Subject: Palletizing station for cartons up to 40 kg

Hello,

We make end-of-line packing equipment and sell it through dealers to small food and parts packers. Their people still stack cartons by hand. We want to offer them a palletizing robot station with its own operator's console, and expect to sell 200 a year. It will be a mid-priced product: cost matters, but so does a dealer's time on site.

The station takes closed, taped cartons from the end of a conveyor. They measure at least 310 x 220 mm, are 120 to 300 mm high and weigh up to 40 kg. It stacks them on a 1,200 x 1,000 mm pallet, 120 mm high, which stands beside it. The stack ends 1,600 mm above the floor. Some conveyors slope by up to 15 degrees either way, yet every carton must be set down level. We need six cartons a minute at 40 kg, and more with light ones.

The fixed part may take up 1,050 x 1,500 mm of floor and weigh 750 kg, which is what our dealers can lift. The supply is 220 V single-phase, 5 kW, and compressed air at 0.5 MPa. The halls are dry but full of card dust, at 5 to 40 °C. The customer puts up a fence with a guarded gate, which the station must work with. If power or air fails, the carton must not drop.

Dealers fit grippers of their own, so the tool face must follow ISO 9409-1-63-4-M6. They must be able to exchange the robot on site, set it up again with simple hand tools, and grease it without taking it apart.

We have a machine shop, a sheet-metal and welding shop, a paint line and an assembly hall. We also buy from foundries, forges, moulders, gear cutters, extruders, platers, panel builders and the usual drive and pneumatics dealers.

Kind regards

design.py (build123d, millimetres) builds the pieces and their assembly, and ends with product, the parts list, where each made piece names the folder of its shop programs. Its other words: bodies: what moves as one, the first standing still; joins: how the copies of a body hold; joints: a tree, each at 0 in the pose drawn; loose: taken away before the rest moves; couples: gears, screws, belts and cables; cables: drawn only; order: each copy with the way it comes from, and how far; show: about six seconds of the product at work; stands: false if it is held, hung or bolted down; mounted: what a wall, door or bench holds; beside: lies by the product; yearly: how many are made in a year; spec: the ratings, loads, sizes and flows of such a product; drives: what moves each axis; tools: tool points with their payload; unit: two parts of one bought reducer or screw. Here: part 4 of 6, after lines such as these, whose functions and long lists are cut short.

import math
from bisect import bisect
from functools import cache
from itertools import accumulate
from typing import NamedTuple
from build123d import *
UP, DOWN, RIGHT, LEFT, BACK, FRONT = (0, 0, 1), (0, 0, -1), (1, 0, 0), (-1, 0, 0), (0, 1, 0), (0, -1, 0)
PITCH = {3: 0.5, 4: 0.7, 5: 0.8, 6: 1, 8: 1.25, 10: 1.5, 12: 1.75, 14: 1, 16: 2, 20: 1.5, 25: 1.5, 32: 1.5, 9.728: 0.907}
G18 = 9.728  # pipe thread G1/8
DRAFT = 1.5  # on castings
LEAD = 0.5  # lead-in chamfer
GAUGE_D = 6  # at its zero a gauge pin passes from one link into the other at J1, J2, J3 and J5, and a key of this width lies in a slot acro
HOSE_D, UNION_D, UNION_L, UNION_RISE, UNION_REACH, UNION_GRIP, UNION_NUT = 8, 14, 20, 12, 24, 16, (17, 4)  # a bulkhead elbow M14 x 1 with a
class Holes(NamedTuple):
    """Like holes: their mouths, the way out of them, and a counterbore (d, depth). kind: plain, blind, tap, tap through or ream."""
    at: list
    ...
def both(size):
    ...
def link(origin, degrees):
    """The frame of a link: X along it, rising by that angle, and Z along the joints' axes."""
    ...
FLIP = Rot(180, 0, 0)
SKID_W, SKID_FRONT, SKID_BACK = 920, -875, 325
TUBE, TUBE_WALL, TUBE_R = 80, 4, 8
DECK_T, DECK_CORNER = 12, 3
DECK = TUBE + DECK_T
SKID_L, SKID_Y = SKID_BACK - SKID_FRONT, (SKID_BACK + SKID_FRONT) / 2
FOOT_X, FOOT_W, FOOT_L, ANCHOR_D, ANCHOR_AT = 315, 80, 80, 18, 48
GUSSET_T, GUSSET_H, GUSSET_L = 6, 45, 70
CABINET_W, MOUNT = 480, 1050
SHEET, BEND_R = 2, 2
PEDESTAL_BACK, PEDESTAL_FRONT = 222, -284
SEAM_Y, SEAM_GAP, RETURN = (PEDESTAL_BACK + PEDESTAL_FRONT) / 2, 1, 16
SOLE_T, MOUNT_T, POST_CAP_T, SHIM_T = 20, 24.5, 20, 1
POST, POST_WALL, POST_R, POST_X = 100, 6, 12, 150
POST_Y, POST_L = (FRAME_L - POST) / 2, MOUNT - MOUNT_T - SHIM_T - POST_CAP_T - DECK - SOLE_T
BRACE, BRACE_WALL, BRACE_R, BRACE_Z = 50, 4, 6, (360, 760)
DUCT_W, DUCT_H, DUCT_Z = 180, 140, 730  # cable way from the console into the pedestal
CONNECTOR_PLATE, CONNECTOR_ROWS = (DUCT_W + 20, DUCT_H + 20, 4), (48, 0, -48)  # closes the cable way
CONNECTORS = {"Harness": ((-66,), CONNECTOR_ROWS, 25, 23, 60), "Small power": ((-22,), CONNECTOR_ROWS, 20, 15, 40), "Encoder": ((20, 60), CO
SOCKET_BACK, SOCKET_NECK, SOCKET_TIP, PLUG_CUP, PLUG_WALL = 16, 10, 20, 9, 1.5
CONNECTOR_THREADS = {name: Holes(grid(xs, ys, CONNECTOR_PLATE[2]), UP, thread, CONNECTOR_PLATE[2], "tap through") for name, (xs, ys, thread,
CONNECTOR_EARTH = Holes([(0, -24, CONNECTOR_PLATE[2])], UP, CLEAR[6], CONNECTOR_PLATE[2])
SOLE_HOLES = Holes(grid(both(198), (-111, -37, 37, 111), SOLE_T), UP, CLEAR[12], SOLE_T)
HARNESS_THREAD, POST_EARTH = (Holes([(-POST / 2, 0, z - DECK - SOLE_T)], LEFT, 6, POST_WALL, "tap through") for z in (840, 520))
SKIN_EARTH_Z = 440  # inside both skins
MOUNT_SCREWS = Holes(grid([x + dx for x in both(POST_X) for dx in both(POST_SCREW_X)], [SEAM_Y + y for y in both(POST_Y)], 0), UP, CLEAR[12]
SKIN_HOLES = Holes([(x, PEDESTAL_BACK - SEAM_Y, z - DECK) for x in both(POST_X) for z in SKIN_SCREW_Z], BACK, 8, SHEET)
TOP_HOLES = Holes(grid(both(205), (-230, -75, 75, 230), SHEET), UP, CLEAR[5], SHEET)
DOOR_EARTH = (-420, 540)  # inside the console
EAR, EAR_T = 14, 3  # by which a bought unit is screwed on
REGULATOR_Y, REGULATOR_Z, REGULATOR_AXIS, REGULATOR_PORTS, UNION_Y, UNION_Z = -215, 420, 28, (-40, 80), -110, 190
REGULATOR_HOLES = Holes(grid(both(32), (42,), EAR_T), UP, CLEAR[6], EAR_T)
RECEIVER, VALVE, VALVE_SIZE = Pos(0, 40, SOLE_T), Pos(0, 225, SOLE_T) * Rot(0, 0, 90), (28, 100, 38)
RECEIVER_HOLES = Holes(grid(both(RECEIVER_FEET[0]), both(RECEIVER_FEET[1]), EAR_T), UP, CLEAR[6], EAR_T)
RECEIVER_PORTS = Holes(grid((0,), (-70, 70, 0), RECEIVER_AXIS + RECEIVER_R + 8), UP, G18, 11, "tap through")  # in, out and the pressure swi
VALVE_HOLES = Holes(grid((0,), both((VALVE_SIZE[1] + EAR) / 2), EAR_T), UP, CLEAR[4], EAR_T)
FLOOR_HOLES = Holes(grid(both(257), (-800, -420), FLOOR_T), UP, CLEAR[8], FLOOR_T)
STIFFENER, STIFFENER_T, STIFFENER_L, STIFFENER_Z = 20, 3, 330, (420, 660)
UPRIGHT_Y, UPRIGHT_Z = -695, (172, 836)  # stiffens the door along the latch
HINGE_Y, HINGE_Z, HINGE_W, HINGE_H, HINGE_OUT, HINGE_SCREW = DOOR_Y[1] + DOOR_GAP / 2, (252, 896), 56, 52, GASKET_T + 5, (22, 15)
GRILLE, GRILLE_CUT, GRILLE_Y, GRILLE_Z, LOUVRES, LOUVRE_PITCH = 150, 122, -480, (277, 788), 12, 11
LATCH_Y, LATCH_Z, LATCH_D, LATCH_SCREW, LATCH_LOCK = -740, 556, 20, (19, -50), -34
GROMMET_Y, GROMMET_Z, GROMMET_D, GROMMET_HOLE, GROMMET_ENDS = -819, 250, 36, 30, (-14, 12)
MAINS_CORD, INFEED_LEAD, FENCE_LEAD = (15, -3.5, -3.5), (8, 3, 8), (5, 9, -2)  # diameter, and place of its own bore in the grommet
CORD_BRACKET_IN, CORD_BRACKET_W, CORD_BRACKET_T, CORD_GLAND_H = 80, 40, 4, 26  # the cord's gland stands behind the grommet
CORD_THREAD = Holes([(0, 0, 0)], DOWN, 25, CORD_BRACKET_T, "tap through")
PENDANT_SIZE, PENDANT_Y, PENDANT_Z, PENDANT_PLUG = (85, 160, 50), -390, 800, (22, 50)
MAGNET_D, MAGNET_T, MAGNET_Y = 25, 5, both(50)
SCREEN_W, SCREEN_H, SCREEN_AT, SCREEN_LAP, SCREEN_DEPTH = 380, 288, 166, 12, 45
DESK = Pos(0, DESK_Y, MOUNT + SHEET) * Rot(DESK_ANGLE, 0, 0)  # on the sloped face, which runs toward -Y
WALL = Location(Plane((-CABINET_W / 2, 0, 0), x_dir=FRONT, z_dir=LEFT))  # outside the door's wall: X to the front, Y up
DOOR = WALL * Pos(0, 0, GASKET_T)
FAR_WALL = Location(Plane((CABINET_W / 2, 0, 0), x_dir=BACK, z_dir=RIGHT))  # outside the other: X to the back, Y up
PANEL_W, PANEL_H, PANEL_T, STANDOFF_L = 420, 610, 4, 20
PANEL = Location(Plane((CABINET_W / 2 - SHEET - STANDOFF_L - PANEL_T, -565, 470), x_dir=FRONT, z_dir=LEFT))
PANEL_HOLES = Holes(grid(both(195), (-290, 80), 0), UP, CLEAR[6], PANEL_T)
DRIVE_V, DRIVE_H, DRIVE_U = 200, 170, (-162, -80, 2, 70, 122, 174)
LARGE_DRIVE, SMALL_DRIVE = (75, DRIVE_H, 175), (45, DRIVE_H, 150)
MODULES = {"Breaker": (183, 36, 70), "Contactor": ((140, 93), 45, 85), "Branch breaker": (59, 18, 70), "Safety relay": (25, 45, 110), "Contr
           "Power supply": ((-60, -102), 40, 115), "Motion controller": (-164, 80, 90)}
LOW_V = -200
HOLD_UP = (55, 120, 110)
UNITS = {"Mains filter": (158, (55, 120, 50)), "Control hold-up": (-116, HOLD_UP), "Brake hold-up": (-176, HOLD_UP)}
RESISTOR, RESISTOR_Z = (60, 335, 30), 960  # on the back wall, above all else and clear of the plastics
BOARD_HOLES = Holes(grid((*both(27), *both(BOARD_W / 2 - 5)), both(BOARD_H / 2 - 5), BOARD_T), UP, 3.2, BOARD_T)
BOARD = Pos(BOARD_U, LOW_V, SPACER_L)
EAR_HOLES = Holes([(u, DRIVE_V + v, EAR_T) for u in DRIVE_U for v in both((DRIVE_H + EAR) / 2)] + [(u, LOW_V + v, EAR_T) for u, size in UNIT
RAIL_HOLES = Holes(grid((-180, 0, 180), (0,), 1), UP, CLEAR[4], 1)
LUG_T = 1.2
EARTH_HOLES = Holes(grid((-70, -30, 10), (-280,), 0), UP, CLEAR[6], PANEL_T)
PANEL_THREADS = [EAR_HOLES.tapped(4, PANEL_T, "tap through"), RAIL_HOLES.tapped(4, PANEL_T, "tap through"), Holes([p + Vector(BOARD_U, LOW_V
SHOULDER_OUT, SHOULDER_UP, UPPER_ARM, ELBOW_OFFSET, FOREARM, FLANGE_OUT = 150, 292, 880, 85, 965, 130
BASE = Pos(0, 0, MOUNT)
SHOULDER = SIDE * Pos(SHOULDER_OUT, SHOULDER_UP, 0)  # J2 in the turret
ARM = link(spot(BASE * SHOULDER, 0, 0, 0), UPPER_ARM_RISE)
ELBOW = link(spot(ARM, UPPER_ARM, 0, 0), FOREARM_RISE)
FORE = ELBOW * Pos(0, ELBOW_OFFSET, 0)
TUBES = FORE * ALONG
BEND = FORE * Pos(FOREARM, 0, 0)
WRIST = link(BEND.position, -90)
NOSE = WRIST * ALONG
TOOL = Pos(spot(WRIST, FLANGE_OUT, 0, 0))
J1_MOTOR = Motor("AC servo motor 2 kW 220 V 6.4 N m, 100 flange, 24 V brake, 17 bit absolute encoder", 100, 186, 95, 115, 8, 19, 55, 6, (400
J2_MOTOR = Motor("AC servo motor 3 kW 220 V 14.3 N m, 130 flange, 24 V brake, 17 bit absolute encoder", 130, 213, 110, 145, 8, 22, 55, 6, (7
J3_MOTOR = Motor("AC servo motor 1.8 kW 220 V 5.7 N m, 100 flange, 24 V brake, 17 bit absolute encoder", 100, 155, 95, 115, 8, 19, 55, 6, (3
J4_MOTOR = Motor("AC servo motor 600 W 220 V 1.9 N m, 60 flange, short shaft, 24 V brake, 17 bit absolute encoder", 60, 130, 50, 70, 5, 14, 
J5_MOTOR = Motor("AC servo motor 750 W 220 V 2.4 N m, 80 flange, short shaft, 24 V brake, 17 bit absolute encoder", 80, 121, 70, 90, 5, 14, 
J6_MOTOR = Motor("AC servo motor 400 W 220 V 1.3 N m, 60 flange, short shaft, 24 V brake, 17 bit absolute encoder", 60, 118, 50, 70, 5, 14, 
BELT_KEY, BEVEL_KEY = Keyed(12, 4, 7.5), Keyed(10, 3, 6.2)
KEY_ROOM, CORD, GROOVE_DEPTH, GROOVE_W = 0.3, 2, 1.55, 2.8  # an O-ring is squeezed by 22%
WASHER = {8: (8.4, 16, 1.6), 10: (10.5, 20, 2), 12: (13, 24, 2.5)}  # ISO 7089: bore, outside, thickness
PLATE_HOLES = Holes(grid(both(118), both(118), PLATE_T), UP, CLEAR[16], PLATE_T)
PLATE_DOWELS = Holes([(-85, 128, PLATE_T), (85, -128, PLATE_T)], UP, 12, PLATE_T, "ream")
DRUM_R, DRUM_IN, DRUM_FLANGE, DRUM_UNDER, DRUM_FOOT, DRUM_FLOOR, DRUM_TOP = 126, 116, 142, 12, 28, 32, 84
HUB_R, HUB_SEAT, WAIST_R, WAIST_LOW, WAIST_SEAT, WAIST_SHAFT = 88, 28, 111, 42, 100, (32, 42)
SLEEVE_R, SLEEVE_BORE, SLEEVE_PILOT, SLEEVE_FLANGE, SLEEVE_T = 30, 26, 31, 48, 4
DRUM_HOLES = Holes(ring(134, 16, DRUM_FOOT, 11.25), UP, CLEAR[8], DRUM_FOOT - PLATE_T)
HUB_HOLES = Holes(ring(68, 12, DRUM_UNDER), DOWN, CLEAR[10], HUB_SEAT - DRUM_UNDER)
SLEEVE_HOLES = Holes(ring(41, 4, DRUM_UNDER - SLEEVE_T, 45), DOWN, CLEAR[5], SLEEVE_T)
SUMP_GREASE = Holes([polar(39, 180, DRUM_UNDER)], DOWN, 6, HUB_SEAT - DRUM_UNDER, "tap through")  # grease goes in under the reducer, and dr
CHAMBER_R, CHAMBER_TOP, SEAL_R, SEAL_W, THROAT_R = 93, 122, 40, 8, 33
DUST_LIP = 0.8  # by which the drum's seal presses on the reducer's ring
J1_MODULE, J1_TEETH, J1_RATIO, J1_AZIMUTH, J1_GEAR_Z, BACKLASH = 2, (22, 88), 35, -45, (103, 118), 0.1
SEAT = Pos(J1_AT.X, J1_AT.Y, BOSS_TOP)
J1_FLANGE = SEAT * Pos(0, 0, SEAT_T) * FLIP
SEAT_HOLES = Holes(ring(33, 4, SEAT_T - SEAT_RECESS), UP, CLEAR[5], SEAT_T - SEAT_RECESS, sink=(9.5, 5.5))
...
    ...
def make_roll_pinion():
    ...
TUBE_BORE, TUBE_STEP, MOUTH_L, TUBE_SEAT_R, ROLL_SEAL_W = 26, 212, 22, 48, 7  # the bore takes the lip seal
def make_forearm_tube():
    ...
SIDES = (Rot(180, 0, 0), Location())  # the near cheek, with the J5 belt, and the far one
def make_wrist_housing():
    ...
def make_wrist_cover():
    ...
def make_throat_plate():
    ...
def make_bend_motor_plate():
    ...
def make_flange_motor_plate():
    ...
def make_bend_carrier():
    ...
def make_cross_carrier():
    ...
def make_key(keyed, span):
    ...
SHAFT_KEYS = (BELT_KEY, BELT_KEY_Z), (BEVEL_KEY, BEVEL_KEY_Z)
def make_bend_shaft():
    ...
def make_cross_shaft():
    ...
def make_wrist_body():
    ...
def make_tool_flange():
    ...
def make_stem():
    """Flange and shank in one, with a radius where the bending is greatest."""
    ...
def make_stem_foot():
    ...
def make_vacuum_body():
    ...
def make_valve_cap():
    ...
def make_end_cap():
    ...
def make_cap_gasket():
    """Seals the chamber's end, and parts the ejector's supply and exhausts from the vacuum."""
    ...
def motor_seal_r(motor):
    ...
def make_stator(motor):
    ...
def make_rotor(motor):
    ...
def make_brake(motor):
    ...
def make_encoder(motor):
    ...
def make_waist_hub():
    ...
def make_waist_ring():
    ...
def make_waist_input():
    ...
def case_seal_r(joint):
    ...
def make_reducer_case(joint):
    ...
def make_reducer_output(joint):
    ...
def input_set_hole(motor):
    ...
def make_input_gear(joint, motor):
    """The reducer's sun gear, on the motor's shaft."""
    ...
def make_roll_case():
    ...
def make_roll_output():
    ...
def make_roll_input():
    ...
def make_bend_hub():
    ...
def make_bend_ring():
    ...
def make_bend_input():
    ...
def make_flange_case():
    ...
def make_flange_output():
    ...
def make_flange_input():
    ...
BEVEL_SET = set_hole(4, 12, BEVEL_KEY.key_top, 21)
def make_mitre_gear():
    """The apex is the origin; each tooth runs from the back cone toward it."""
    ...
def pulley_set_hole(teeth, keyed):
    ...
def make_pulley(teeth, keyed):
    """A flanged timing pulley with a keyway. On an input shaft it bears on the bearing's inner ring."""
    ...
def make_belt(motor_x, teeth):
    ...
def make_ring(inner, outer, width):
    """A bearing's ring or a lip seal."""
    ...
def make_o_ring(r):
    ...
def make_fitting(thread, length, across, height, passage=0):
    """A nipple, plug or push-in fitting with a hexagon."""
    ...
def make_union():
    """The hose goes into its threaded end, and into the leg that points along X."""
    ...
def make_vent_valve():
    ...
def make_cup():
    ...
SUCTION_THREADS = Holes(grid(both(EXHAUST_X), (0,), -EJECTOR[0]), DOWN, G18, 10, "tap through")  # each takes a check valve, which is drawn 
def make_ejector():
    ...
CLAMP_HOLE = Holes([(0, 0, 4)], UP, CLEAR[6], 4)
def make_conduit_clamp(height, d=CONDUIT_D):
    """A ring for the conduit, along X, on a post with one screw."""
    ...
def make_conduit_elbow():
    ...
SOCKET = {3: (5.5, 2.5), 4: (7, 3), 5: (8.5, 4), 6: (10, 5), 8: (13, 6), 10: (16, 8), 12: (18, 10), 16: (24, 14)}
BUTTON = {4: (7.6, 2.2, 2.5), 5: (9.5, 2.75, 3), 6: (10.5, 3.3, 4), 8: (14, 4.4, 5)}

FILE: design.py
@cache
def make_screw(standard, d, length):
    with BuildPart() as screw:
        if standard == "ISO4762":
            (head, key), top = SOCKET[d], d
            turned([(0, -length), (d / 2, -length, LEAD), (d / 2, 0), (head / 2, 0), (head / 2, top, d / 10), (0, top)])
        elif standard == "ISO7380":
            head, top, key = BUTTON[d]
            turned([(0, -length), (d / 2, -length, LEAD), (d / 2, 0), (head / 2, 0), (head / 2, top * 0.2), (head * 0.42, top * 0.6), (head * 0.24, top), (0, top)])
        else:
            top, key = 0, d / 2
            turned([(0, -length), (d / 2, -length, 0.4), (d / 2, 0), (0, 0)])
        with BuildSketch(level(top)):
            RegularPolygon(key / 2, 6, major_radius=False)
        extrude(amount=-d * 0.4, mode=Mode.SUBTRACT)
    return screw.part


def make_washer(d):
    hole, outside, thickness = WASHER[d]
    return make_ring(hole / 2, outside / 2, thickness)


def make_nut(d, across, height):
    with BuildPart() as nut:
        with BuildSketch():
            RegularPolygon(across / 2, 6, major_radius=False)
            Circle(d / 2, mode=Mode.SUBTRACT)
        extrude(amount=height)
    return nut.part


def make_dowel(d, length):
    with BuildPart() as pin:
        turned([(0, 0), (d / 2, 0, d / 10), (d / 2, length, d / 10), (0, length)])
    return pin.part


# ---------------------------------------------------------------- where the copies go
def seats(holes, frame=Location()):
    """The places of the screws in these holes."""
    return [frame * Location(Plane(Vector(p) - Vector(holes.out) * holes.sink[1], z_dir=holes.out)) for p in holes.at]


def on_washers(places, d):
    return [place * Pos(0, 0, WASHER[d][2]) for place in places]


def set_seat(holes, length, frame):
    """The place of a set screw whose tip bears on the key or flat."""
    return [place * Pos(0, 0, length - holes.depth) for place in seats(holes, frame)]


SKID = Pos(0, SKID_Y, TUBE / 2)
SIDE_RAILS = [SKID * Rot(0, 0, a) * Pos(0, (SKID_W - TUBE) / 2, 0) for a in (90, 270)]
END_RAILS = [SKID * Rot(0, 0, a) * Pos(0, (SKID_L - TUBE) / 2, 0) for a in (0, 180)]
CROSS_RAILS = [Pos(0, SEAM_Y + y, TUBE / 2) for y in (-POST_Y, POST_Y - 20)]
FEET = [Pos(0, SKID_Y, 0) * Rot(0, 0, a) * Pos(x, SKID_L / 2, 0) for a in (180, 0) for x in both(FOOT_X)]
GUSSETS = [foot * Location(Plane((x - GUSSET_T / 2, 0, DECK_T), x_dir=BACK, z_dir=RIGHT)) for foot in FEET for x in both(FOOT_W / 2 - 9)]
PEDESTAL = Pos(0, SEAM_Y, DECK)
POSTS = [PEDESTAL * Rot(0, 0, a) * Pos(x, POST_Y, SOLE_T) for a in (0, 180) for x in both(POST_X)]
BRACES = [Pos(x, SEAM_Y, z) * Rot(0, 0, turn) * link((0, 0, 0), 45) for x in both(POST_X) for z, turn in zip(BRACE_Z, (0, 180))]
POST_CAPS = [post * Pos(0, 0, POST_L) for post in POSTS]
SHIMS = [cap * Pos(0, 0, POST_CAP_T) for cap in POST_CAPS]
TOP = Pos(0, SEAM_Y, MOUNT)
STIFFENERS = [DOOR * Pos(-UPRIGHT_Y - STIFFENER_L / 2, z, -SHEET) * FLIP for z in STIFFENER_Z]
UPRIGHT = DOOR * Pos(-UPRIGHT_Y, sum(UPRIGHT_Z) / 2, -SHEET) * Rot(0, 0, 90) * FLIP
CONNECTOR_WALL = BACK_WALL * Pos(0, DUCT_Z, SHEET)
SOCKETS = {name: seats(holes, CONNECTOR_WALL) for name, holes in CONNECTOR_THREADS.items()}
REGULATOR, RECEIVER_AT, VALVE_AT = FAR_WALL * Pos(REGULATOR_Y, REGULATOR_Z, STANDOFF_L), PEDESTAL * RECEIVER, PEDESTAL * VALVE
REGULATOR_STUDS = [REGULATOR * Pos(p.X, p.Y, 0) for p in REGULATOR_HOLES.at]
RECEIVER_IN, RECEIVER_OUT, PRESSURE_SWITCH = seats(RECEIVER_PORTS, RECEIVER_AT)
UNION = FAR_WALL * Pos(UNION_Y, UNION_Z, 0) * Rot(0, 0, 90)
WRIST_UNION, WRIST_SOCKET = FORE * Location(Plane((AIR_PORT.at[0][0], ROOM_HALF, 0), x_dir=LEFT, z_dir=FRONT)), seats(SIGNAL_PORT, FORE)[0]
UNION_NUTS = [place * Pos(0, 0, -wall) * FLIP for place, wall in ((UNION, SHEET), (WRIST_UNION, AIR_PORT.depth - AIR_PORT.sink[1]))]
PENDANT, PENDANT_PLUG_AT = FAR_WALL * Pos(PENDANT_Y, PENDANT_Z, 0), PENDANT_SOCKET * Pos(0, 0, SOCKET_BACK) * FLIP
MAGNETS = [PENDANT * Pos(0, y, 0) for y in MAGNET_Y]
RESISTOR_AT = BACK_WALL * Pos(0, RESISTOR_Z, SHEET + STANDOFF_L) * Rot(0, 0, 90)
RESISTOR_STUDS = [RESISTOR_AT * Pos(0, v, 0) for v in both((RESISTOR[1] + EAR) / 2)]
HINGES = [WALL * Pos(-HINGE_Y, z, 0) for z in HINGE_Z]
PADS = [place * Pos(-HINGE_SCREW[0], 0, -SHEET - PAD_T) for place in HINGES]
LATCH = DOOR * Pos(-LATCH_Y, LATCH_Z, 0)
GRILLES = [DOOR * Pos(-GRILLE_Y, z, 0) for z in GRILLE_Z]
SCREEN = DESK * Pos(0, -SCREEN_AT, 0)
SCREEN_CLAMPS = [SCREEN * Rot(0, 0, a) * Pos(SCREEN_HALF, y, 0) for a in (0, 180) for y in both(80)]
GROMMET = WALL * Pos(-GROMMET_Y, GROMMET_Z, 0)
DRIVES = [PANEL * Pos(u, DRIVE_V, 0) for u in DRIVE_U]
CLIPPED = {name: [PANEL * Pos(u, 0, 0) for u in (at if isinstance(at, tuple) else (at,))] for name, (at, _, _) in MODULES.items()}
SCREWED = {name: PANEL * Pos(u, LOW_V, 0) for name, (u, _) in UNITS.items()}
STANDOFFS = [PANEL * Pos(p.X, p.Y, -PANEL_T) for p in PANEL_HOLES.at]
SPACERS = [PANEL * Pos(p) for p in PANEL_THREADS[2].at]
LOAD = [PALLET * Pos(x, y, BLOCK_H + PALLET_T) * Rot(0, 0, a) for x, y, a in CARTONS]

M1, M2, M3, M4, M5, M6 = BASE * J1_FLANGE, BASE * J2_FLANGE, ELBOW * J3_FLANGE, TUBES * J4_FLANGE, FORE * J5_FLANGE, FORE * J6_FLANGE
MOTORS = list(zip((J1_MOTOR, J2_MOTOR, J3_MOTOR, J4_MOTOR, J5_MOTOR, J6_MOTOR), (M1, M2, M3, M4, M5, M6)))
J1_ROTOR = M1 * Rot(0, 0, -J1_AZIMUTH)
J1_WHEEL, J4_WHEEL = BASE * Rot(0, 0, J1_AZIMUTH + 180 / J1_TEETH[1]), TUBES * Rot(0, 0, 180 / J4_TEETH[1])
J2_AT, NEAR, NEAR_BODY = BASE * SHOULDER, BEND * FLIP, WRIST * FLIP
J6_WHEEL = NOSE * Rot(0, 0, 180 / BEVEL_TEETH)
PULLEYS = [flange * Pos(0, 0, -FORK_FLOOR) for flange in (M5, M6)]
OUTER_BEARING = CARRIER_OUT - 1 - BEARING_W
SHAFT_BEARINGS = [frame * Pos(0, 0, z) for frame, inner in ((NEAR, J5_INNER), (WRIST, J6_INNER)) for z in (inner, OUTER_BEARING)]
SUPPORT_AT = WRIST * Pos(0, 0, BODY_SIDE - SUPPORT[2])
HEAD_AT = TOOL * HEAD
CAPS = [HEAD_AT * place for place in CAP_PLACES]
CUPS = [HEAD_AT * Pos(p) for p in CUP_THREADS.at]
AIR_FITTINGS, CHECK_VALVES, VENT = [*seats(INLET_THREAD, CAPS[0]), RECEIVER_IN, RECEIVER_OUT], seats(SUCTION_THREADS, CAPS[0] * Pos(0, 0, -CAP_GASKET)), HEAD_AT * Pos(VENT_THREAD.at[0])
CLAMP_H = (36, 52, 38, 36)
CLAMPS = [BASE * Pos(TURRET_CLAMP.at[0]) * Rot(0, 0, -25), ARM * Pos(ARM_CLAMPS[0].at[0]) * FLIP * Rot(0, 0, -20), ARM * Pos(ARM_CLAMPS[1].at[0]) * FLIP * Rot(0, 0, -20),
          BASE * Pos(LEAD_CLAMP.at[0])]
CORD_BRACKET = GROMMET * Pos(*MAINS_CORD[1:], -CORD_BRACKET_IN)
HARNESS, HARNESS_H = POSTS[1] * Location(Plane(HARNESS_THREAD.at[0], x_dir=UP, z_dir=LEFT)), 70
SKIN_STUDS = [PEDESTAL * Rot(0, 0, a) * Location(Plane((0, PEDESTAL_BACK - SEAM_Y - SHEET - STANDOFF_L, SKIN_EARTH_Z - DECK), x_dir=UP, z_dir=FRONT)) for a in (0, 180)]
LUGS = [*seats(EARTH_HOLES, PANEL), BASE * Pos(TURRET_EARTH.at[0]) * Rot(0, 0, 120), DOOR * Pos(-DOOR_EARTH[0], DOOR_EARTH[1], -SHEET - STANDOFF_L) * FLIP * Rot(0, 0, 90),
        POSTS[1] * Location(Plane(POST_EARTH.at[0], x_dir=UP, z_dir=LEFT)), *SKIN_STUDS,
        *[CONNECTOR_WALL * Pos(CONNECTOR_EARTH.at[0]) * side for side in (Rot(0, 0, 180), Pos(0, 0, -CONNECTOR_PLATE[2]) * Rot(0, 180, 0))]]
EARTH_NUTS = [place * Pos(0, 0, -PANEL_T) * FLIP for place in LUGS[:3]] + [LUGS[9] * Pos(0, 0, LUG_T)]
SOLE_SEATS, ARM_SEATS = seats(SOLE_HOLES, PEDESTAL), [seats(holes, ARM) for holes in ARM_HOLES]
TUBE_SEATS, NECK_SEATS = seats(TUBE_HOLES, TUBES), seats(NECK_HOLES, TUBES)
DOG_PADS = [BASE * face * Location(Plane((0, DOG_Y[0] + 2 + BUFFER[0] / 2, DOG_Z[0] + BUFFER[1] / 2), x_dir=BACK, z_dir=(side, 0, 0))) for side, face in DOG_FACES.items()]
LUG_PADS = [BASE * frame * Pos(J2_DOG_R, side * (J2_DOG_HALF + BUFFER[2]), J2_BUFFER_Z) * Rot(side * (90 + DRAFT), 0, 0) for frame, side in J2_STOPS]
SHAFT_SEALS = [frame * Pos(0, 0, SHAFT_SEAL_Z) for frame in (NEAR, WRIST)]
INLET = ELBOW * Pos(INLET_X, INLET_Y, INLET_Z) * FLIP
GREASE = seats(J2_GREASE, J2_AT) + seats(J3_GREASE, ELBOW) + [seats(holes, frame)[0] for pair, frame in ((J4_GREASE, TUBES), (WRIST_GREASE, WRIST)) for holes in pair]

NIPPLES, PLUGS = GREASE[::2] + seats(J1_GREASE, BASE) + seats(SUMP_GREASE, BASE), GREASE[1::2]
DOWELS = {"Drum dowel": [BASE * Pos(DRUM_DOWEL.at[0]) * Pos(0, 0, -9)], "Base dowel": [BASE * Pos(p) * Pos(0, 0, -40) for p in PLATE_DOWELS.at],
          "Gear case dowel": [TUBES * Pos(p) * Pos(0, 0, -8) for p in CASE_DOWELS.at], "Neck dowel": [TUBES * Pos(NECK_DOWEL.at[0]) * Pos(0, 0, -9)], "Tool dowel": [TOOL * Pos(STEM_DOWEL.at[0]) * Pos(0, 0, -8)]}
CAP, PAN, SET = "ISO4762", "ISO7380", "ISO4026"

# name: standard, thread, length, body, places
# The arm's cap screws are class 12.9. They and all set screws go in with thread locker; those that reach grease or vacuum, with thread sealant.
SCREWS = {
    "Sole screw": (CAP, 12, 35, "frame", on_washers(SOLE_SEATS, 12)),
    "Mount screw": (CAP, 12, 30, "frame", seats(MOUNT_SCREWS, BASE)),
    "Floor screw": (PAN, 8, 12, "frame", seats(FLOOR_HOLES, Pos(0, 0, DECK))),
    "Skin screw": (PAN, 6, 10, "frame", seats(SKIN_HOLES, PEDESTAL)),
    "Console screw": (PAN, 6, 12, "frame", seats(BACK_HOLES, BACK_WALL)),
    "Top screw": (PAN, 5, 10, "frame", seats(TOP_HOLES, TOP)),
    "Wall hinge screw": (PAN, 5, 16, "frame", seats(LEAF_HOLES, WALL)),
    "Cam screw": (PAN, 5, 8, "handle", seats(CAM_HOLE, LATCH)),
    "Door hinge screw": (PAN, 5, 8, "door", seats(HINGE_HOLES[1], DOOR)),
    "Latch screw": (PAN, 4, 8, "door", seats(LATCH_HOLES, DOOR)),
    "Screen screw": (PAN, 4, 8, "frame", seats(CLAMP_SCREWS, SCREEN)),
    "Backplate screw": (CAP, 6, 12, "frame", seats(PANEL_HOLES, PANEL)),
    "Unit screw": (PAN, 4, 8, "frame", seats(EAR_HOLES, PANEL)),
    "Rail screw": (PAN, 4, 6, "frame", seats(RAIL_HOLES, PANEL)),
    "Board screw": (CAP, 3, 6, "frame", seats(BOARD_HOLES, PANEL * BOARD)),
    "Earth screw": (PAN, 6, 12, "frame", [seats(LUG_HOLE, place)[0] for place in LUGS[:3]]),
    "Door earth screw": (PAN, 6, 8, "door", seats(LUG_HOLE, LUGS[4])),
    "Harness clamp screw": (CAP, 6, 12, "frame", seats(CLAMP_HOLE, HARNESS)),
    "Post earth screw": (PAN, 6, 8, "frame", seats(LUG_HOLE, LUGS[5])),
    "Rear earth screw": (PAN, 6, 8, "frame", seats(LUG_HOLE, LUGS[6])),
    "Front earth screw": (PAN, 6, 8, "frame", seats(LUG_HOLE, LUGS[7])),
    "Earth bolt": (PAN, 6, 16, "frame", seats(LUG_HOLE, LUGS[8])),
    "Regulator screw": (PAN, 6, 12, "frame", seats(REGULATOR_HOLES, REGULATOR)),
    "Receiver screw": (CAP, 6, 12, "frame", seats(RECEIVER_HOLES, RECEIVER_AT)),
    "Valve screw": (PAN, 4, 10, "frame", seats(VALVE_HOLES, VALVE_AT)),
    "Resistor screw": (PAN, 6, 12, "frame", [place * Pos(0, 0, EAR_T) for place in RESISTOR_STUDS]),
    "Base screw": (CAP, 16, 40, "frame", seats(PLATE_HOLES, BASE)),
    "Drum screw": (CAP, 8, 25, "frame", seats(DRUM_HOLES, BASE)),
    "Hub screw": (CAP, 10, 30, "frame", seats(HUB_HOLES, BASE)),
    "Sleeve screw": (CAP, 5, 12, "frame", seats(SLEEVE_HOLES, BASE)),
    "Stop screw": (CAP, 12, 40, "frame", seats(STOP_HOLES, BASE)),
    "J1 ring screw": (CAP, 8, 75, "turret", seats(WAIST_HOLES, BASE)),
    "Waist gear screw": (CAP, 4, 16, "waist gear", seats(J1_GEAR_HOLES, J1_WHEEL)),
    "Motor seat screw": (CAP, 5, 16, "turret", seats(SEAT_HOLES, BASE * SEAT)),
    "J1 motor screw": (CAP, 8, 25, "turret", seats(J1_MOTOR.holes(), M1)),
    "J1 set screw": (SET, 5, 5, "J1 rotor", set_seat(J1_PINION.set_screw, 5, J1_ROTOR)),
    "Dog screw": (CAP, 12, 35, "turret", seats(DOG_HOLES, BASE)),
    "Turret clamp screw": (CAP, 6, 12, "turret", seats(CLAMP_HOLE, CLAMPS[0]) + seats(CLAMP_HOLE, CLAMPS[3])),
    "Turret earth screw": (PAN, 6, 8, "turret", seats(LUG_HOLE, LUGS[3])),
    "J2 case screw": (CAP, 8, 40, "turret", seats(J2.case_holes(), J2_AT)),
    "J2 motor screw": (CAP, 8, 25, "turret", seats(J2_MOTOR.holes(), M2)),
    "J2 set screw": (SET, 6, 6, "J2 rotor", set_seat(input_set_hole(J2_MOTOR), 6, M2)),
    "Shoulder dog screw": (CAP, 10, 40, "upper arm", seats(J2_DOG_HOLES, ARM)),
    "J2 arm screw": (CAP, 12, 45, "upper arm", on_washers(ARM_SEATS[0], 12)),
    "J3 arm screw": (CAP, 10, 35, "upper arm", on_washers(ARM_SEATS[1], 10)),
    "Arm clamp screw": (CAP, 6, 12, "upper arm", seats(CLAMP_HOLE, CLAMPS[1]) + seats(CLAMP_HOLE, CLAMPS[2])),
    "J3 case screw": (CAP, 8, 35, "elbow", seats(J3.case_holes(), ELBOW)),
    "J3 motor screw": (CAP, 8, 25, "elbow", seats(J3_MOTOR.holes(), M3)),
    "J3 set screw": (SET, 6, 6, "J3 rotor", set_seat(input_set_hole(J3_MOTOR), 6, M3)),
    "Inlet screw": (CAP, 5, 12, "elbow", seats(INLET_HOLES, ELBOW)),
    "Elbow cover screw": (PAN, 5, 12, "elbow", seats(COVER_HOLES, ELBOW * HATCH)),
    "Gear case screw": (CAP, 6, 35, "elbow", seats(CASE_HOLES, TUBES)),
    "J4 motor screw": (CAP, 5, 16, "elbow", seats(J4_MOTOR.holes(), M4)),
    "J4 set screw": (SET, 4, 4, "J4 rotor", set_seat(J4_PINION.set_screw, 4, M4)),
    "J4 case screw": (CAP, 6, 70, "elbow", seats(J4_HOLES, TUBES)),
    "Forearm screw": (CAP, 8, 30, "forearm", on_washers(TUBE_SEATS, 8)),  # these and the neck screws take 25 N m, which the casting bears under their washers
    "Neck screw": (CAP, 8, 30, "forearm", on_washers(NECK_SEATS, 8)),
    "Throat screw": (PAN, 4, 8, "forearm", seats(THROAT_HOLES, TUBES)),
    "J5 motor screw": (CAP, 5, 12, "forearm", seats(J5_MOTOR.holes(), M5)),
    "J6 motor screw": (CAP, 5, 12, "forearm", seats(J6_MOTOR.holes(), M6)),
    "J5 plate screw": (PAN, 5, 16, "forearm", seats(plate_holes(J5_MOTOR), M5)),
    "J6 plate screw": (PAN, 5, 16, "forearm", seats(plate_holes(J6_MOTOR), M6)),
    "J5 carrier screw": (CAP, 5, 12, "forearm", seats(CARRIER_HOLES[0], NEAR)),
    "J6 carrier screw": (CAP, 5, 12, "forearm", seats(CARRIER_HOLES[1], BEND)),
    "J5 hub screw": (CAP, 6, 20, "forearm", seats(J5_HUB_HOLES, NEAR)),
    "Near cover screw": (CAP, 4, 12, "forearm", seats(COVER_SCREWS, FORE * FLIP)),
    "Far cover screw": (CAP, 4, 12, "forearm", seats(COVER_SCREWS, FORE)),
    "J5 motor set screw": (SET, 4, 8, "J5 rotor", set_seat(pulley_set_hole(SMALL_PULLEY, J5_MOTOR), 8, PULLEYS[0])),
    "J6 motor set screw": (SET, 4, 8, "J6 rotor", set_seat(pulley_set_hole(SMALL_PULLEY, J6_MOTOR), 8, PULLEYS[1])),
    "J5 pulley set screw": (SET, 4, 10, "bend shaft", set_seat(pulley_set_hole(LARGE_PULLEY, BELT_KEY), 10, NEAR)),
    "J6 pulley set screw": (SET, 4, 10, "cross shaft", set_seat(pulley_set_hole(SMALL_PULLEY, BELT_KEY), 10, WRIST)),
    "Cross gear set screw": (SET, 4, 5, "cross shaft", set_seat(BEVEL_SET, 5, WRIST)),
    "Nose gear set screw": (SET, 4, 5, "flange input", set_seat(BEVEL_SET, 5, J6_WHEEL)),
    "J5 ring screw": (CAP, 6, 40, "wrist", seats(J5_RING_HOLES, WRIST)),
    "J6 case screw": (CAP, 4, 20, "wrist", seats(J6_HOLES, NOSE)),
    "Tool flange screw": (CAP, 5, 16, "flange", seats(TOOL_HOLES, NOSE)),
    "Stem screw": (CAP, 6, 16, "flange", seats(STEM_HOLES, TOOL)),
    "Stem foot screw": (PAN, 8, 16, "flange", seats(FOOT_HOLES, TOOL * Pos(0, 0, STEM_END - STEM_FOOT[2]))),
    "Valve cap screw": (CAP, 5, 30, "flange", seats(VALVE_CAP_HOLES, CAPS[0])),
    "End cap screw": (PAN, 5, 20, "flange", seats(END_CAP_HOLES, CAPS[1])),
    "Ejector screw": (CAP, 4, 30, "flange", seats(EJECTOR_HOLES, CAPS[0])),
}


def copies(places, piece):
    return [place * piece for place in places]


def plugs(name):
    return copies([place * Pos(0, 0, -SOCKET_TIP) for place in SOCKETS[name]], make_plug(*CONNECTORS[name][3:]))


def screws(name):
    standard, d, length, _, places = SCREWS[name]
    return copies(places, make_screw(standard, d, length))


if __name__ == "__main__":
    assembly = Compound(children=[
        *copies(SIDE_RAILS, make_side_rail()),  # Side rail
        *copies(END_RAILS, make_end_rail()),  # End rail
        *copies(CROSS_RAILS, make_cross_rail()),  # Cross rail
        Pos(0, SKID_Y, TUBE) * make_deck(),  # Deck-1
        *copies(FEET, make_foot()),  # Foot
        *copies(GUSSETS, make_gusset()),  # Gusset
        PEDESTAL * make_sole_plate(),  # Sole plate-1
        *copies(POSTS, make_post()),  # Post
        *copies(BRACES, make_brace()),  # Brace
        *copies(POST_CAPS, make_post_cap()),  # Post cap
        *copies(SHIMS, make_post_shim()),  # Post shim
        BASE * make_mounting_plate(),  # Mounting plate-1
        PEDESTAL * make_rear_skin(),  # Rear skin-1
        PEDESTAL * Rot(0, 0, 180) * make_front_skin(),  # Front skin-1
        TOP * make_pedestal_top(),  # Pedestal top-1
        Location() * make_console_shell(),  # Console shell-1
        Location() * make_desk(),  # Desk-1
        Pos(0, 0, DECK) * make_console_floor(),  # Console floor-1
        BACK_WALL * make_console_back(),  # Console back-1
        CONNECTOR_WALL * make_connector_plate(),  # Connector plate-1
        *copies(SOCKETS["Harness"], make_socket("Harness")),  # Harness socket
        *plugs("Harness"),  # Harness plug
        *copies(SOCKETS["Small power"], make_socket("Small power")),  # Small power socket
        *plugs("Small power"),  # Small power plug
        *copies(SOCKETS["Encoder"], make_socket("Encoder")),  # Encoder socket
        *plugs("Encoder"),  # Encoder plug
        *copies(SOCKETS["Signal"], make_socket("Signal")),  # Signal socket
        *plugs("Signal"),  # Signal plug
        *copies(REGULATOR_STUDS, make_standoff()),  # Regulator stud
        REGULATOR * make_filter_regulator(),  # Filter regulator-1
        UNION * make_union(),  # Air union-1
        *copies(UNION_NUTS, make_nut(UNION_D, *UNION_NUT)),  # Union nut
        RECEIVER_AT * make_receiver(),  # Air receiver-1
        PRESSURE_SWITCH * make_fitting(G18, 7, 19, 45),  # Pressure switch-1
        VALVE_AT * make_unit(VALVE_SIZE),  # Solenoid valve-1
        WALL * Pos(0, 0, -2 * SHEET) * make_door_frame(),  # Door frame-1
        WALL * Pos(0, 0, -SHEET) * make_door_gasket(),  # Door gasket-1
        DOOR * make_door(),  # Door-1
        *copies(STIFFENERS, make_door_stiffener()),  # Door stiffener
        UPRIGHT * make_door_upright(),  # Door upright-1
        *copies(HINGES, make_hinge_leaf(-1)),  # Wall leaf
        *copies(HINGES, make_hinge_leaf(1)),  # Door leaf
        *copies(PADS, make_hinge_pad()),  # Hinge pad
        LATCH * make_latch_plate(),  # Latch plate-1
        LATCH * make_latch_handle(),  # Latch handle-1
        LATCH * make_latch_cam(),  # Latch cam-1
        GRILLES[0] * make_grille(True),  # Filter fan-1
        GRILLES[1] * make_grille(False),  # Exhaust filter-1
        GROMMET * make_grommet(),  # Grommet-1
        SCREEN * make_screen(),  # Screen-1
        SCREEN * make_display(),  # Display-1
        *copies(SCREEN_CLAMPS, make_screen_clamp()),  # Screen clamp
        BUTTONS[0] * operator([(15, 0), (15, 10), (10, 10), (10, 18), (20, 18), (20, 26), (13, 31)]),  # Stop button-1
        BUTTONS[0] * make_contact_block(30, 36, 48),  # Stop contacts-1
        BUTTONS[1] * operator([(15, 0), (15, 8), (12, 9), (12, 12)]),  # Red button-1
        BUTTONS[1] * make_contact_block(30, 36, 42),  # Red contacts-1
        BUTTONS[2] * operator([(13, 0), (13, 4), (10, 6)]),  # Green button-1
        BUTTONS[2] * make_contact_block(30, 36, 42),  # Green contacts-1
        *copies(BUTTONS[3:], operator([(13, 0), (13, 4), (10, 6)])),  # Black button
        *copies(BUTTONS[3:], make_contact_block(30, 36, 42)),  # Black contacts
        *copies(LAMPS, operator([(25, 0), (25, 21)])),  # Lamp base
        LAMPS[0] * make_dome(),  # Green dome-1
        LAMPS[1] * make_dome(),  # Clear dome-1
        *copies(LAMPS, make_contact_block(30, 30, 10)),  # Lamp nut
        ISOLATOR * make_isolator_plate(),  # Isolator plate-1
        ISOLATOR * make_isolator_knob(),  # Isolator knob-1
        ISOLATOR * make_contact_block(54, 64, 75),  # Isolator switch-1
        RELEASE * make_turn_switch(2.4, 20, 24),  # Release switch-1
        RELEASE * make_contact_block(30, 36, 42),  # Release contacts-1
        SELECTOR * make_turn_switch(9, 22, 12),  # Brake selector-1
        SELECTOR * make_contact_block(45, 45, 70),  # Selector contacts-1
        MODE * make_turn_switch(2.4, 20, 24),  # Mode switch-1
        MODE * make_contact_block(30, 36, 42),  # Mode contacts-1
        PENDANT_SOCKET * operator([(15, 0), (15, 3), (11, 3), (11, SOCKET_BACK)]),  # Pendant socket-1
        PENDANT_SOCKET * make_contact_block(30, 30, 10),  # Socket nut-1
        PENDANT_PLUG_AT * make_plug(*PENDANT_PLUG),  # Pendant plug-1
        PENDANT * make_pendant(),  # Teach pendant-1
        *copies(MAGNETS, make_magnet()),  # Pendant magnet
        *copies(STANDOFFS, make_standoff()),  # Standoff
        CORD_BRACKET * make_cord_bracket(),  # Cord bracket-1
        LUGS[4] * make_standoff(),  # Door stud-1
        *copies(SKIN_STUDS, make_standoff()),  # Skin stud
        *copies(RESISTOR_STUDS, make_standoff()),  # Resistor stud
        CORD_BRACKET * FLIP * make_fitting(CORD_THREAD.d, 8, 29, CORD_GLAND_H, MAINS_CORD[0]),  # Cord gland-1
        PANEL * make_backplate(),  # Backplate-1
        PANEL * make_rail(),  # Rail-1
        *copies(DRIVES[:3], make_unit(LARGE_DRIVE)),  # Large servo drive
        *copies(DRIVES[3:], make_unit(SMALL_DRIVE)),  # Small servo drive
        *copies(CLIPPED["Breaker"], make_module("Breaker")),  # Breaker
        *copies(CLIPPED["Contactor"], make_module("Contactor")),  # Contactor
        *copies(CLIPPED["Branch breaker"], make_module("Branch breaker")),  # Branch breaker
        *copies(CLIPPED["Safety relay"], make_module("Safety relay")),  # Safety relay
        *copies(CLIPPED["Control breaker"], make_module("Control breaker")),  # Control breaker
        *copies(CLIPPED["Power supply"], make_module("Power supply")),  # Power supply
        *copies(CLIPPED["Motion controller"], make_module("Motion controller")),  # Motion controller
        SCREWED["Mains filter"] * make_unit(UNITS["Mains filter"][1]),  # Mains filter-1
        RESISTOR_AT * make_unit(RESISTOR, 6),  # Braking resistor-1
        SCREWED["Control hold-up"] * make_unit(HOLD_UP),  # Control hold-up-1
        SCREWED["Brake hold-up"] * make_unit(HOLD_UP),  # Brake hold-up-1
        *copies(LUGS, make_earth_lug()),  # Earth lug
        *copies(EARTH_NUTS, make_nut(6, 10, 5.2)),  # Earth nut
        *copies(SOLE_SEATS, make_washer(12)),  # Sole washer
        *copies(ARM_SEATS[0], make_washer(12)),  # Shoulder washer
        *copies(ARM_SEATS[1], make_washer(10)),  # Elbow washer
        *copies(TUBE_SEATS, make_washer(8)),  # Forearm washer
        *copies(NECK_SEATS, make_washer(8)),  # Neck washer
        HARNESS * make_conduit_clamp(HARNESS_H),  # Harness clamp-1
        *copies(SPACERS, make_spacer()),  # Board spacer
        PANEL * BOARD * make_brake_board(),  # Brake board-1
        BASE * make_base_plate(),  # Base plate-1
        *copies(DOWELS["Base dowel"], make_dowel(12, 40)),  # Base dowel
        BASE * make_waist_stop(),  # Waist stop-1
        BASE * make_base_drum(),  # Base drum-1
        *copies(DOWELS["Drum dowel"], make_dowel(GAUGE_D, 16)),  # Drum dowel
        BASE * Pos(0, 0, DRUM_TOP - SEAL_W) * make_ring(WAIST_R - DUST_LIP, DRUM_IN, SEAL_W - 1),  # Drum seal-1
        BASE * make_cable_sleeve(),  # Cable sleeve-1
        BASE * make_waist_hub(),  # J1 reducer hub-1
        BASE * make_waist_ring(),  # J1 reducer ring-1
        J1_WHEEL * make_waist_input(),  # J1 reducer input-1
        J1_WHEEL * make_waist_gear(),  # Waist gear-1
        BASE * make_turret(),  # Turret-1
        BASE * Pos(0, 0, CHAMBER_TOP + 1) * make_ring(SLEEVE_R, SEAL_R, SEAL_W - 1),  # Sleeve seal-1
        BASE * make_waist_dog(),  # Waist dog-1
        *copies(DOG_PADS + LUG_PADS, make_buffer()),  # Buffer
        seats(DRAIN, BASE)[0] * make_fitting(8, 10, 13, 26),  # Drain tube-1
        BASE * SEAT * make_motor_seat(),  # Motor seat-1
        M1 * make_stator(J1_MOTOR),  # J1 stator-1
        J1_ROTOR * make_rotor(J1_MOTOR),  # J1 rotor-1
        M1 * make_brake(J1_MOTOR),  # J1 brake-1
        M1 * make_encoder(J1_MOTOR),  # J1 encoder-1
        M1 * Pos(0, 0, GROOVE_DEPTH / 2) * make_o_ring(motor_seal_r(J1_MOTOR)),  # J1 motor O-ring-1
        J1_ROTOR * make_waist_pinion(),  # Waist pinion-1
        J2_AT * make_reducer_case(J2),  # J2 reducer case-1
        ARM * make_reducer_output(J2),  # J2 reducer output-1
        M2 * make_input_gear(J2, J2_MOTOR),  # J2 reducer input-1

        J2_AT * Pos(0, 0, (J2.seat_z + J2.pilot_z) / 2) * make_o_ring(case_seal_r(J2)),  # J2 case O-ring-1
        M2 * make_stator(J2_MOTOR),  # J2 stator-1
        M2 * make_rotor(J2_MOTOR),  # J2 rotor-1
        M2 * make_brake(J2_MOTOR),  # J2 brake-1
        M2 * make_encoder(J2_MOTOR),  # J2 encoder-1
        M2 * Pos(0, 0, GROOVE_DEPTH / 2) * make_o_ring(motor_seal_r(J2_MOTOR)),  # J2 motor O-ring-1
        *copies(NIPPLES, make_fitting(6, 6, 8, 12)),  # Grease nipple
        *copies(PLUGS, make_fitting(6, 6, 10, 6)),  # Grease plug
        ARM * make_upper_arm(),  # Upper arm-1
        ARM * make_shoulder_dog(),  # Shoulder dog-1
        CLAMPS[0] * make_conduit_clamp(CLAMP_H[0]),  # Turret clamp-1
        CLAMPS[1] * make_conduit_clamp(CLAMP_H[1]),  # Shoulder clamp-1
        CLAMPS[2] * make_conduit_clamp(CLAMP_H[2]),  # Elbow clamp-1
        CLAMPS[3] * make_conduit_clamp(CLAMP_H[3]),  # Lead clamp-1
        ELBOW * make_reducer_case(J3),  # J3 reducer case-1
        ARM * Pos(UPPER_ARM, 0, 0) * make_reducer_output(J3),  # J3 reducer output-1
        M3 * make_input_gear(J3, J3_MOTOR),  # J3 reducer input-1
        ELBOW * Pos(0, 0, (J3.seat_z + J3.pilot_z) / 2) * make_o_ring(case_seal_r(J3)),  # J3 case O-ring-1
        M3 * make_stator(J3_MOTOR),  # J3 stator-1
        M3 * make_rotor(J3_MOTOR),  # J3 rotor-1
        M3 * make_brake(J3_MOTOR),  # J3 brake-1
        M3 * make_encoder(J3_MOTOR),  # J3 encoder-1
        M3 * Pos(0, 0, GROOVE_DEPTH / 2) * make_o_ring(motor_seal_r(J3_MOTOR)),  # J3 motor O-ring-1
        ELBOW * make_elbow_housing(),  # Elbow housing-1
        ELBOW * HATCH * make_elbow_cover(),  # Elbow cover-1
        INLET * make_conduit_elbow(),  # Conduit elbow-1
        seats(GLAND, ELBOW)[0] * make_fitting(GLAND.d, GLAND.depth, 36, 22, 17),  # Cable gland-1
        TUBES * make_gear_case(),  # Gear case-1
        *copies(DOWELS["Gear case dowel"], make_dowel(6, 16)),  # Gear case dowel
        TUBES * make_guard_tube(),  # Guard tube-1
        M4 * make_stator(J4_MOTOR),  # J4 stator-1
        M4 * make_rotor(J4_MOTOR),  # J4 rotor-1
        M4 * make_brake(J4_MOTOR),  # J4 brake-1
        M4 * make_encoder(J4_MOTOR),  # J4 encoder-1
        M4 * make_roll_pinion(),  # Roll pinion-1
        J4_WHEEL * make_roll_gear(),  # Roll gear-1
        TUBES * make_roll_case(),  # J4 reducer case-1
        TUBES * make_roll_output(),  # J4 reducer output-1
        TUBES * make_roll_input(),  # J4 reducer input-1
        TUBES * make_forearm_tube(),  # Forearm tube-1
        TUBES * Pos(0, 0, J4_OUTPUT_END + 1) * make_ring(GUARD_R, TUBE_BORE, ROLL_SEAL_W),  # Roll seal-1
        *copies(DOWELS["Neck dowel"], make_dowel(6, 16)),  # Neck dowel
        FORE * make_wrist_housing(),  # Wrist housing-1
        *copies([FORE * side for side in SIDES], make_wrist_cover()),  # Wrist cover
        TUBES * make_throat_plate(),  # Throat plate-1
        WRIST_UNION * make_union(),  # Wrist union-1
        WRIST_SOCKET * make_fitting(G18, SIGNAL_PORT.depth, 13, 14),  # Wrist socket-1
        M5 * make_stator(J5_MOTOR),  # J5 stator-1
        M5 * make_rotor(J5_MOTOR),  # J5 rotor-1
        M5 * make_brake(J5_MOTOR),  # J5 brake-1
        M5 * make_encoder(J5_MOTOR),  # J5 encoder-1
        M6 * make_stator(J6_MOTOR),  # J6 stator-1
        M6 * make_rotor(J6_MOTOR),  # J6 rotor-1
        M6 * make_brake(J6_MOTOR),  # J6 brake-1
        M6 * make_encoder(J6_MOTOR),  # J6 encoder-1
        M5 * make_bend_motor_plate(),  # Bend motor plate-1
        M6 * make_flange_motor_plate(),  # Flange motor plate-1
        *copies(PULLEYS, make_pulley(SMALL_PULLEY, J5_MOTOR)),  # Motor pulley
        NEAR * make_pulley(LARGE_PULLEY, BELT_KEY),  # Bend pulley-1
        WRIST * make_pulley(SMALL_PULLEY, BELT_KEY),  # Cross pulley-1
        FORE * FLIP * make_belt(J5_MOTOR_X, LARGE_PULLEY),  # J5 belt-1
        FORE * make_belt(J6_MOTOR_X, SMALL_PULLEY),  # J6 belt-1
        NEAR * make_bend_carrier(),  # Bend carrier-1
        BEND * make_cross_carrier(),  # Cross carrier-1
        NEAR * make_bend_shaft(),  # Bend shaft-1
        WRIST * make_cross_shaft(),  # Cross shaft-1
        *copies([NEAR, WRIST], make_key(*SHAFT_KEYS[0])),  # Pulley key
        WRIST * make_key(*SHAFT_KEYS[1]),  # Gear key-1
        *copies(SHAFT_SEALS, make_ring(SHAFT_R, CARRIER_BORE, SHAFT_SEAL_W)),  # Shaft seal
        *copies(SHAFT_BEARINGS, make_ring(SHAFT_R, 7.9, BEARING_W)),  # Shaft bearing inner
        *copies(SHAFT_BEARINGS, make_ring(7.95, BEARING_R, BEARING_W)),  # Shaft bearing outer
        SUPPORT_AT * make_ring(SUPPORT[0], 24, SUPPORT[2]),  # Support bearing inner-1
        SUPPORT_AT * make_ring(24.05, *SUPPORT[1:]),  # Support bearing outer-1
        NEAR * make_bend_hub(),  # J5 reducer hub-1
        WRIST * make_bend_ring(),  # J5 reducer ring-1
        NEAR * make_bend_input(),  # J5 reducer input-1
        WRIST * make_wrist_body(),  # Wrist body-1
        *copies([WRIST, J6_WHEEL], make_mitre_gear()),  # Mitre gear
        NOSE * make_flange_case(),  # J6 reducer case-1
        NOSE * make_flange_output(),  # J6 reducer output-1
        J6_WHEEL * make_flange_input(),  # J6 reducer input-1
        NOSE * make_tool_flange(),  # Tool flange-1
        *copies(DOWELS["Tool dowel"], make_dowel(6, 14)),  # Tool dowel
        TOOL * make_stem(),  # Stem-1
        TOOL * Pos(0, 0, STEM_END - STEM_FOOT[2]) * make_stem_foot(),  # Stem foot-1
        HEAD_AT * make_vacuum_body(),  # Vacuum body-1
        CAPS[0] * make_valve_cap(),  # Valve cap-1
        CAPS[1] * make_end_cap(),  # End cap-1
        *copies(CAPS, make_cap_gasket()),  # Cap gasket
        CAPS[0] * Pos(0, 0, -CAP_GASKET) * make_ejector(),  # Ejector-1
        *copies(CHECK_VALVES, make_fitting(G18, 7, 14, 26, 6)),  # Check valve
        *copies(AIR_FITTINGS, make_fitting(G18, 7, 14, 18, 6)),  # Air fitting
        VENT * make_vent_valve(),  # Vent valve-1
        seats(SWITCH_THREAD, HEAD_AT)[0] * make_fitting(G18, 7, 16, 22),  # Vacuum switch-1
        *copies(CUPS, make_cup()),  # Suction cup
        PALLET * make_pallet(),  # Pallet-1
        *copies(LOAD, make_carton()),  # Carton
        *screws("Sole screw"),  # Sole screw
        *screws("Mount screw"),  # Mount screw
        *screws("Floor screw"),  # Floor screw
        *screws("Skin screw"),  # Skin screw
        *screws("Console screw"),  # Console screw
        *screws("Top screw"),  # Top screw
        *screws("Wall hinge screw"),  # Wall hinge screw
        *screws("Cam screw"),  # Cam screw
        *screws("Door hinge screw"),  # Door hinge screw
        *screws("Latch screw"),  # Latch screw
        *screws("Screen screw"),  # Screen screw
        *screws("Backplate screw"),  # Backplate screw
        *screws("Unit screw"),  # Unit screw
        *screws("Rail screw"),  # Rail screw
        *screws("Board screw"),  # Board screw
        *screws("Earth screw"),  # Earth screw
        *screws("Door earth screw"),  # Door earth screw
        *screws("Harness clamp screw"),  # Harness clamp screw
        *screws("Post earth screw"),  # Post earth screw
        *screws("Rear earth screw"),  # Rear earth screw
        *screws("Front earth screw"),  # Front earth screw
        *screws("Earth bolt"),  # Earth bolt
        *screws("Regulator screw"),  # Regulator screw
        *screws("Receiver screw"),  # Receiver screw
        *screws("Valve screw"),  # Valve screw
        *screws("Resistor screw"),  # Resistor screw
        *screws("Base screw"),  # Base screw
        *screws("Drum screw"),  # Drum screw
        *screws("Hub screw"),  # Hub screw
        *screws("Sleeve screw"),  # Sleeve screw
        *screws("Stop screw"),  # Stop screw
        *screws("J1 ring screw"),  # J1 ring screw
        *screws("Waist gear screw"),  # Waist gear screw
        *screws("Motor seat screw"),  # Motor seat screw
        *screws("J1 motor screw"),  # J1 motor screw
        *screws("J1 set screw"),  # J1 set screw
        *screws("Dog screw"),  # Dog screw
        *screws("Turret clamp screw"),  # Turret clamp screw
        *screws("Turret earth screw"),  # Turret earth screw
        *screws("J2 case screw"),  # J2 case screw
        *screws("J2 motor screw"),  # J2 motor screw
        *screws("J2 set screw"),  # J2 set screw
        *screws("Shoulder dog screw"),  # Shoulder dog screw
        *screws("J2 arm screw"),  # J2 arm screw
        *screws("J3 arm screw"),  # J3 arm screw
        *screws("Arm clamp screw"),  # Arm clamp screw
        *screws("J3 case screw"),  # J3 case screw
        *screws("J3 motor screw"),  # J3 motor screw
        *screws("J3 set screw"),  # J3 set screw
        *screws("Inlet screw"),  # Inlet screw
        *screws("Elbow cover screw"),  # Elbow cover screw
        *screws("Gear case screw"),  # Gear case screw
        *screws("J4 motor screw"),  # J4 motor screw
        *screws("J4 set screw"),  # J4 set screw
        *screws("J4 case screw"),  # J4 case screw
        *screws("Forearm screw"),  # Forearm screw
        *screws("Neck screw"),  # Neck screw
        *screws("Throat screw"),  # Throat screw
        *screws("J5 motor screw"),  # J5 motor screw
        *screws("J6 motor screw"),  # J6 motor screw
        *screws("J5 plate screw"),  # J5 plate screw
        *screws("J6 plate screw"),  # J6 plate screw
        *screws("J5 carrier screw"),  # J5 carrier screw
        *screws("J6 carrier screw"),  # J6 carrier screw
        *screws("J5 hub screw"),  # J5 hub screw
        *screws("Near cover screw"),  # Near cover screw
        *screws("Far cover screw"),  # Far cover screw
        *screws("J5 motor set screw"),  # J5 motor set screw
        *screws("J6 motor set screw"),  # J6 motor set screw
        *screws("J5 pulley set screw"),  # J5 pulley set screw
        *screws("J6 pulley set screw"),  # J6 pulley set screw
        *screws("Cross gear set screw"),  # Cross gear set screw
        *screws("Nose gear set screw"),  # Nose gear set screw
        *screws("J5 ring screw"),  # J5 ring screw
        *screws("J6 case screw"),  # J6 case screw
        *screws("Tool flange screw"),  # Tool flange screw
        *screws("Stem screw"),  # Stem screw
        *screws("Stem foot screw"),  # Stem foot screw
        *screws("Valve cap screw"),  # Valve cap screw
        *screws("End cap screw"),  # End cap screw
        *screws("Ejector screw"),  # Ejector screw
    ])


# ---------------------------------------------------------------- the product
WHITE, BLACK, STEEL, ALU = "#eef0f3 paint", "#141416 paint", "steel", "aluminium"
S235, DC01, IRON, A356, AL6061, GEAR_STEEL, C45 = "mild steel S235", "steel DC01", "ductile iron", "aluminium A356", "aluminium 6061-T6", "case-hardening steel 16MnCr5", "steel C45"
GALVANISED, SHAFT_STEEL, S355 = "galvanised steel DX51D", "alloy steel 42CrMo4", "structural steel S355"


def threads(*patterns, male=False):
    return [{"male": male, "d": h.d, "pitch": PITCH[h.d], "from": list(Vector(p)), "to": list(Vector(p) - Vector(h.out) * h.depth)} for h in patterns for p in h.at]


def stud(d, length, z=0):
    return threads(Holes([(0, 0, z)], UP, d, length), male=True)


def made(name, material, finish, **more):
    return {name: {"folder": name.lower().replace(" ", "_"), "material": material, "finish": finish, **more}}


def bought(name, what, finish, grams=None, *tapped, **more):
    return {name: {"bought": what, "finish": finish, **({"grams": grams} if grams else {}), **({"threads": threads(*tapped)} if tapped else {}), **more}}


def servo(k):
    motor, n = MOTORS[k][0], f"J{k + 1}"
    what = f"{motor.name} ({n})"
    return (bought(f"{n} stator", what, BLACK, motor.grams[0]) | bought(f"{n} rotor", what, STEEL, motor.grams[1])
            | bought(f"{n} brake", what, BLACK, motor.grams[2]) | bought(f"{n} encoder", what, "black plastic", motor.grams[3]))


J1_UNIT = f"hollow cycloidal reducer 222, {J1_RATIO}:1, 900 N m, with taper roller main bearings for 2850 N m of tilt, 5700 at a peak"  # the arm asks 2000 and 4700
J2_UNIT = f"two-stage cycloidal reducer 250, {J2.ratio}:1, 1800 N m, with angular-contact main bearings"
J3_UNIT = f"two-stage cycloidal reducer 190, {J3.ratio}:1, 900 N m, with angular-contact main bearings"
J4_UNIT = f"hollow cycloidal reducer 142, {J4_RATIO}:1, 200 N m, with roller main bearings for 1160 N m of tilt"  # the level forearm asks 450 at rest, 710 when it sets a carton down
J5_UNIT = f"flat cycloidal reducer 120, {J5_RATIO}:1, 200 N m, with crossed roller bearing"
J6_UNIT = f"strain wave reducer size 25 with input shaft, {J6_RATIO}:1, with crossed roller bearing"
HINGE, HANDLE, PANEL_PC = "cabinet hinge 56 x 52, die-cast zinc, one leaf tapped", "cabinet lever handle, quarter turn, lockable", "touch panel 15 inch 24 V 25 W with panel clamps"
STOP, ISOLATING = "emergency stop button 22 mm, two NC contacts, 24 V", "main isolator switch 40 A 230 V, lockable"
RED, GREEN, PLAIN, BEACON = "lit push button 22 mm 24 V, red", "lit push button 22 mm 24 V, green", "push button 22 mm 24 V, black", "dome signal lamp 50 mm 24 V 2 W"
HARNESS_PAIR, SMALL_PAIR = "power connector M23, six-pole, keyed, 630 V 30 A, earth contact first", "power connector M15, six-pole, keyed, 630 V 14 A, earth contact first"
ENCODER_PAIR, SIGNAL_PAIR, PENDANT_PAIR = "connector M12, eight-pole, keyed, shielded", "connector M8, six-pole, keyed, with G1/8 panel thread", "connector for a 22 mm hole, nineteen-pole, keyed"
RELEASING, SELECTING, MODE_KEY = "key switch 22 mm, two-pole, spring return, 24 V 6 A", "rotary switch 22 mm, two-pole, off and six ways, 24 V 6 A", "key switch 22 mm, two positions, two changeover contacts, 24 V"
BULKHEAD, CAPACITORS = "bulkhead push-in elbow M14 x 1, for 8 mm hose at both ends", "capacitor buffer module 24 V 10 A, 500 J, with mains-fail contact"

PIECES = {
    **made("Side rail", S235, BLACK),
    **made("End rail", S235, BLACK),
    **made("Cross rail", S235, BLACK),
    **made("Deck", S235, BLACK),
    **made("Foot", S235, BLACK),
    **made("Gusset", S235, BLACK),
    **made("Sole plate", S235, WHITE),
    **made("Post", S235, WHITE),
    **made("Brace", S235, WHITE),
    **made("Post cap", S235, WHITE),
    **made("Post shim", DC01, "zinc steel"),
    **made("Mounting plate", S235, WHITE),
    **made("Rear skin", DC01, WHITE),
    **made("Front skin", DC01, WHITE),
    **made("Pedestal top", DC01, WHITE),
    **made("Console shell", DC01, WHITE),
    **made("Desk", DC01, WHITE),
    **made("Console floor", DC01, WHITE),
    **made("Console back", DC01, WHITE),
    **made("Connector plate", S235, WHITE),
    **bought("Harness socket", HARNESS_PAIR, "zinc steel", 70, threads=stud(CONNECTORS["Harness"][2], SOCKET_NECK)),
    **bought("Harness plug", HARNESS_PAIR, "zinc steel", 110),
    **bought("Small power socket", SMALL_PAIR, "zinc steel", 35, threads=stud(CONNECTORS["Small power"][2], SOCKET_NECK)),
    **bought("Small power plug", SMALL_PAIR, "zinc steel", 35),
    **bought("Encoder socket", ENCODER_PAIR, "zinc steel", 20, threads=stud(CONNECTORS["Encoder"][2], SOCKET_NECK)),
    **bought("Encoder plug", ENCODER_PAIR, "zinc steel", 20),
    **bought("Signal socket", SIGNAL_PAIR, "zinc steel", 10, threads=stud(G18, SOCKET_NECK)),
    **bought("Signal plug", SIGNAL_PAIR, "zinc steel", 8),
    **bought("Regulator stud", "weld standoff M6 x 20, plain steel", WHITE, 20, STANDOFF_THREAD, material=S235),
    **bought("Filter regulator", "air filter regulator, 0.5 MPa, with gauge, non-return valve, lockable dump valve and push-in ports for 8 mm hose", "light grey plastic", 600),
    **bought("Air union", BULKHEAD, "zinc steel", 30, threads=stud(UNION_D, UNION_L)),
    **bought("Union nut", "lock nut M14 x 1", "zinc steel", 3, Holes([(0, 0, 0)], DOWN, UNION_D, UNION_NUT[1])),
    **bought("Air receiver", "air receiver 5 l, 1.6 MPa, stainless steel, with feet and drain", STEEL, 3000, RECEIVER_PORTS),
    **bought("Pressure switch", "pressure switch G1/8, 0.4 MPa, 24 V", "zinc steel", 50, threads=stud(G18, 7)),
    **bought("Solenoid valve", "solenoid valve 3/2, bistable, 24 V 3 W, with silencer and push-in ports for 8 mm hose", "light grey plastic", 180),
    **made("Door frame", DC01, WHITE),
    **made("Door gasket", "foam", "dark grey foam"),
    **made("Door", DC01, WHITE),
    **made("Door stiffener", S235, WHITE),
    **made("Door upright", S235, WHITE),
    **bought("Wall leaf", HINGE, BLACK, 55),
    **bought("Door leaf", HINGE, BLACK, 50, LEAF_THREADS),
    **made("Hinge pad", S235, WHITE),
    **bought("Latch plate", HANDLE, "chrome", 120, LATCH_THREADS),
    **bought("Latch handle", HANDLE, "chrome", 130, CAM_THREAD),
    **bought("Latch cam", "cam for a cabinet handle, 8 square, 4 thick", "zinc steel", 33),
    **bought("Filter fan", "filter fan 150 x 150, 24 V 6 W", "#b4bcc4 plastic", 520, material="ABS"),
    **bought("Exhaust filter", "exhaust filter 150 x 150", "#b4bcc4 plastic", 160, material="ABS"),
    **bought("Grommet", "rubber cable grommet 30, pierced for cables of 15, 8 and 5", "black rubber", 18, material="rubber EPDM"),
    **bought("Screen", PANEL_PC, "black plastic", 3400, SCREEN_THREADS),
    **bought("Display", PANEL_PC, "#c9cdea plastic", 400),
    **bought("Screen clamp", "mounting bracket for the touch panel", "zinc steel", 15),
    **bought("Stop button", STOP, "#b01c22 plastic", 25),
    **bought("Stop contacts", STOP, "black plastic", 45),
    **bought("Red button", RED, "#f2502a plastic", 15),
    **bought("Red contacts", RED, "black plastic", 35),
    **bought("Green button", GREEN, "#a5e0c0 plastic", 15),
    **bought("Green contacts", GREEN, "black plastic", 35),
    **bought("Black button", PLAIN, "black plastic", 15),
    **bought("Black contacts", PLAIN, "black plastic", 30),
    **bought("Lamp base", BEACON, "#1d3a30 plastic", 40),
    **bought("Green dome", BEACON, "#c8ffd4 plastic", 15),
    **bought("Clear dome", BEACON, "#b9cfdf plastic", 15),
    **bought("Lamp nut", BEACON, "black plastic", 5),
    **bought("Isolator plate", ISOLATING, "#e8b84a plastic", 40),
    **bought("Isolator knob", ISOLATING, "#b81c18 plastic", 35),
    **bought("Isolator switch", ISOLATING, "light grey plastic", 220),
    **bought("Release switch", RELEASING, "chrome", 50),
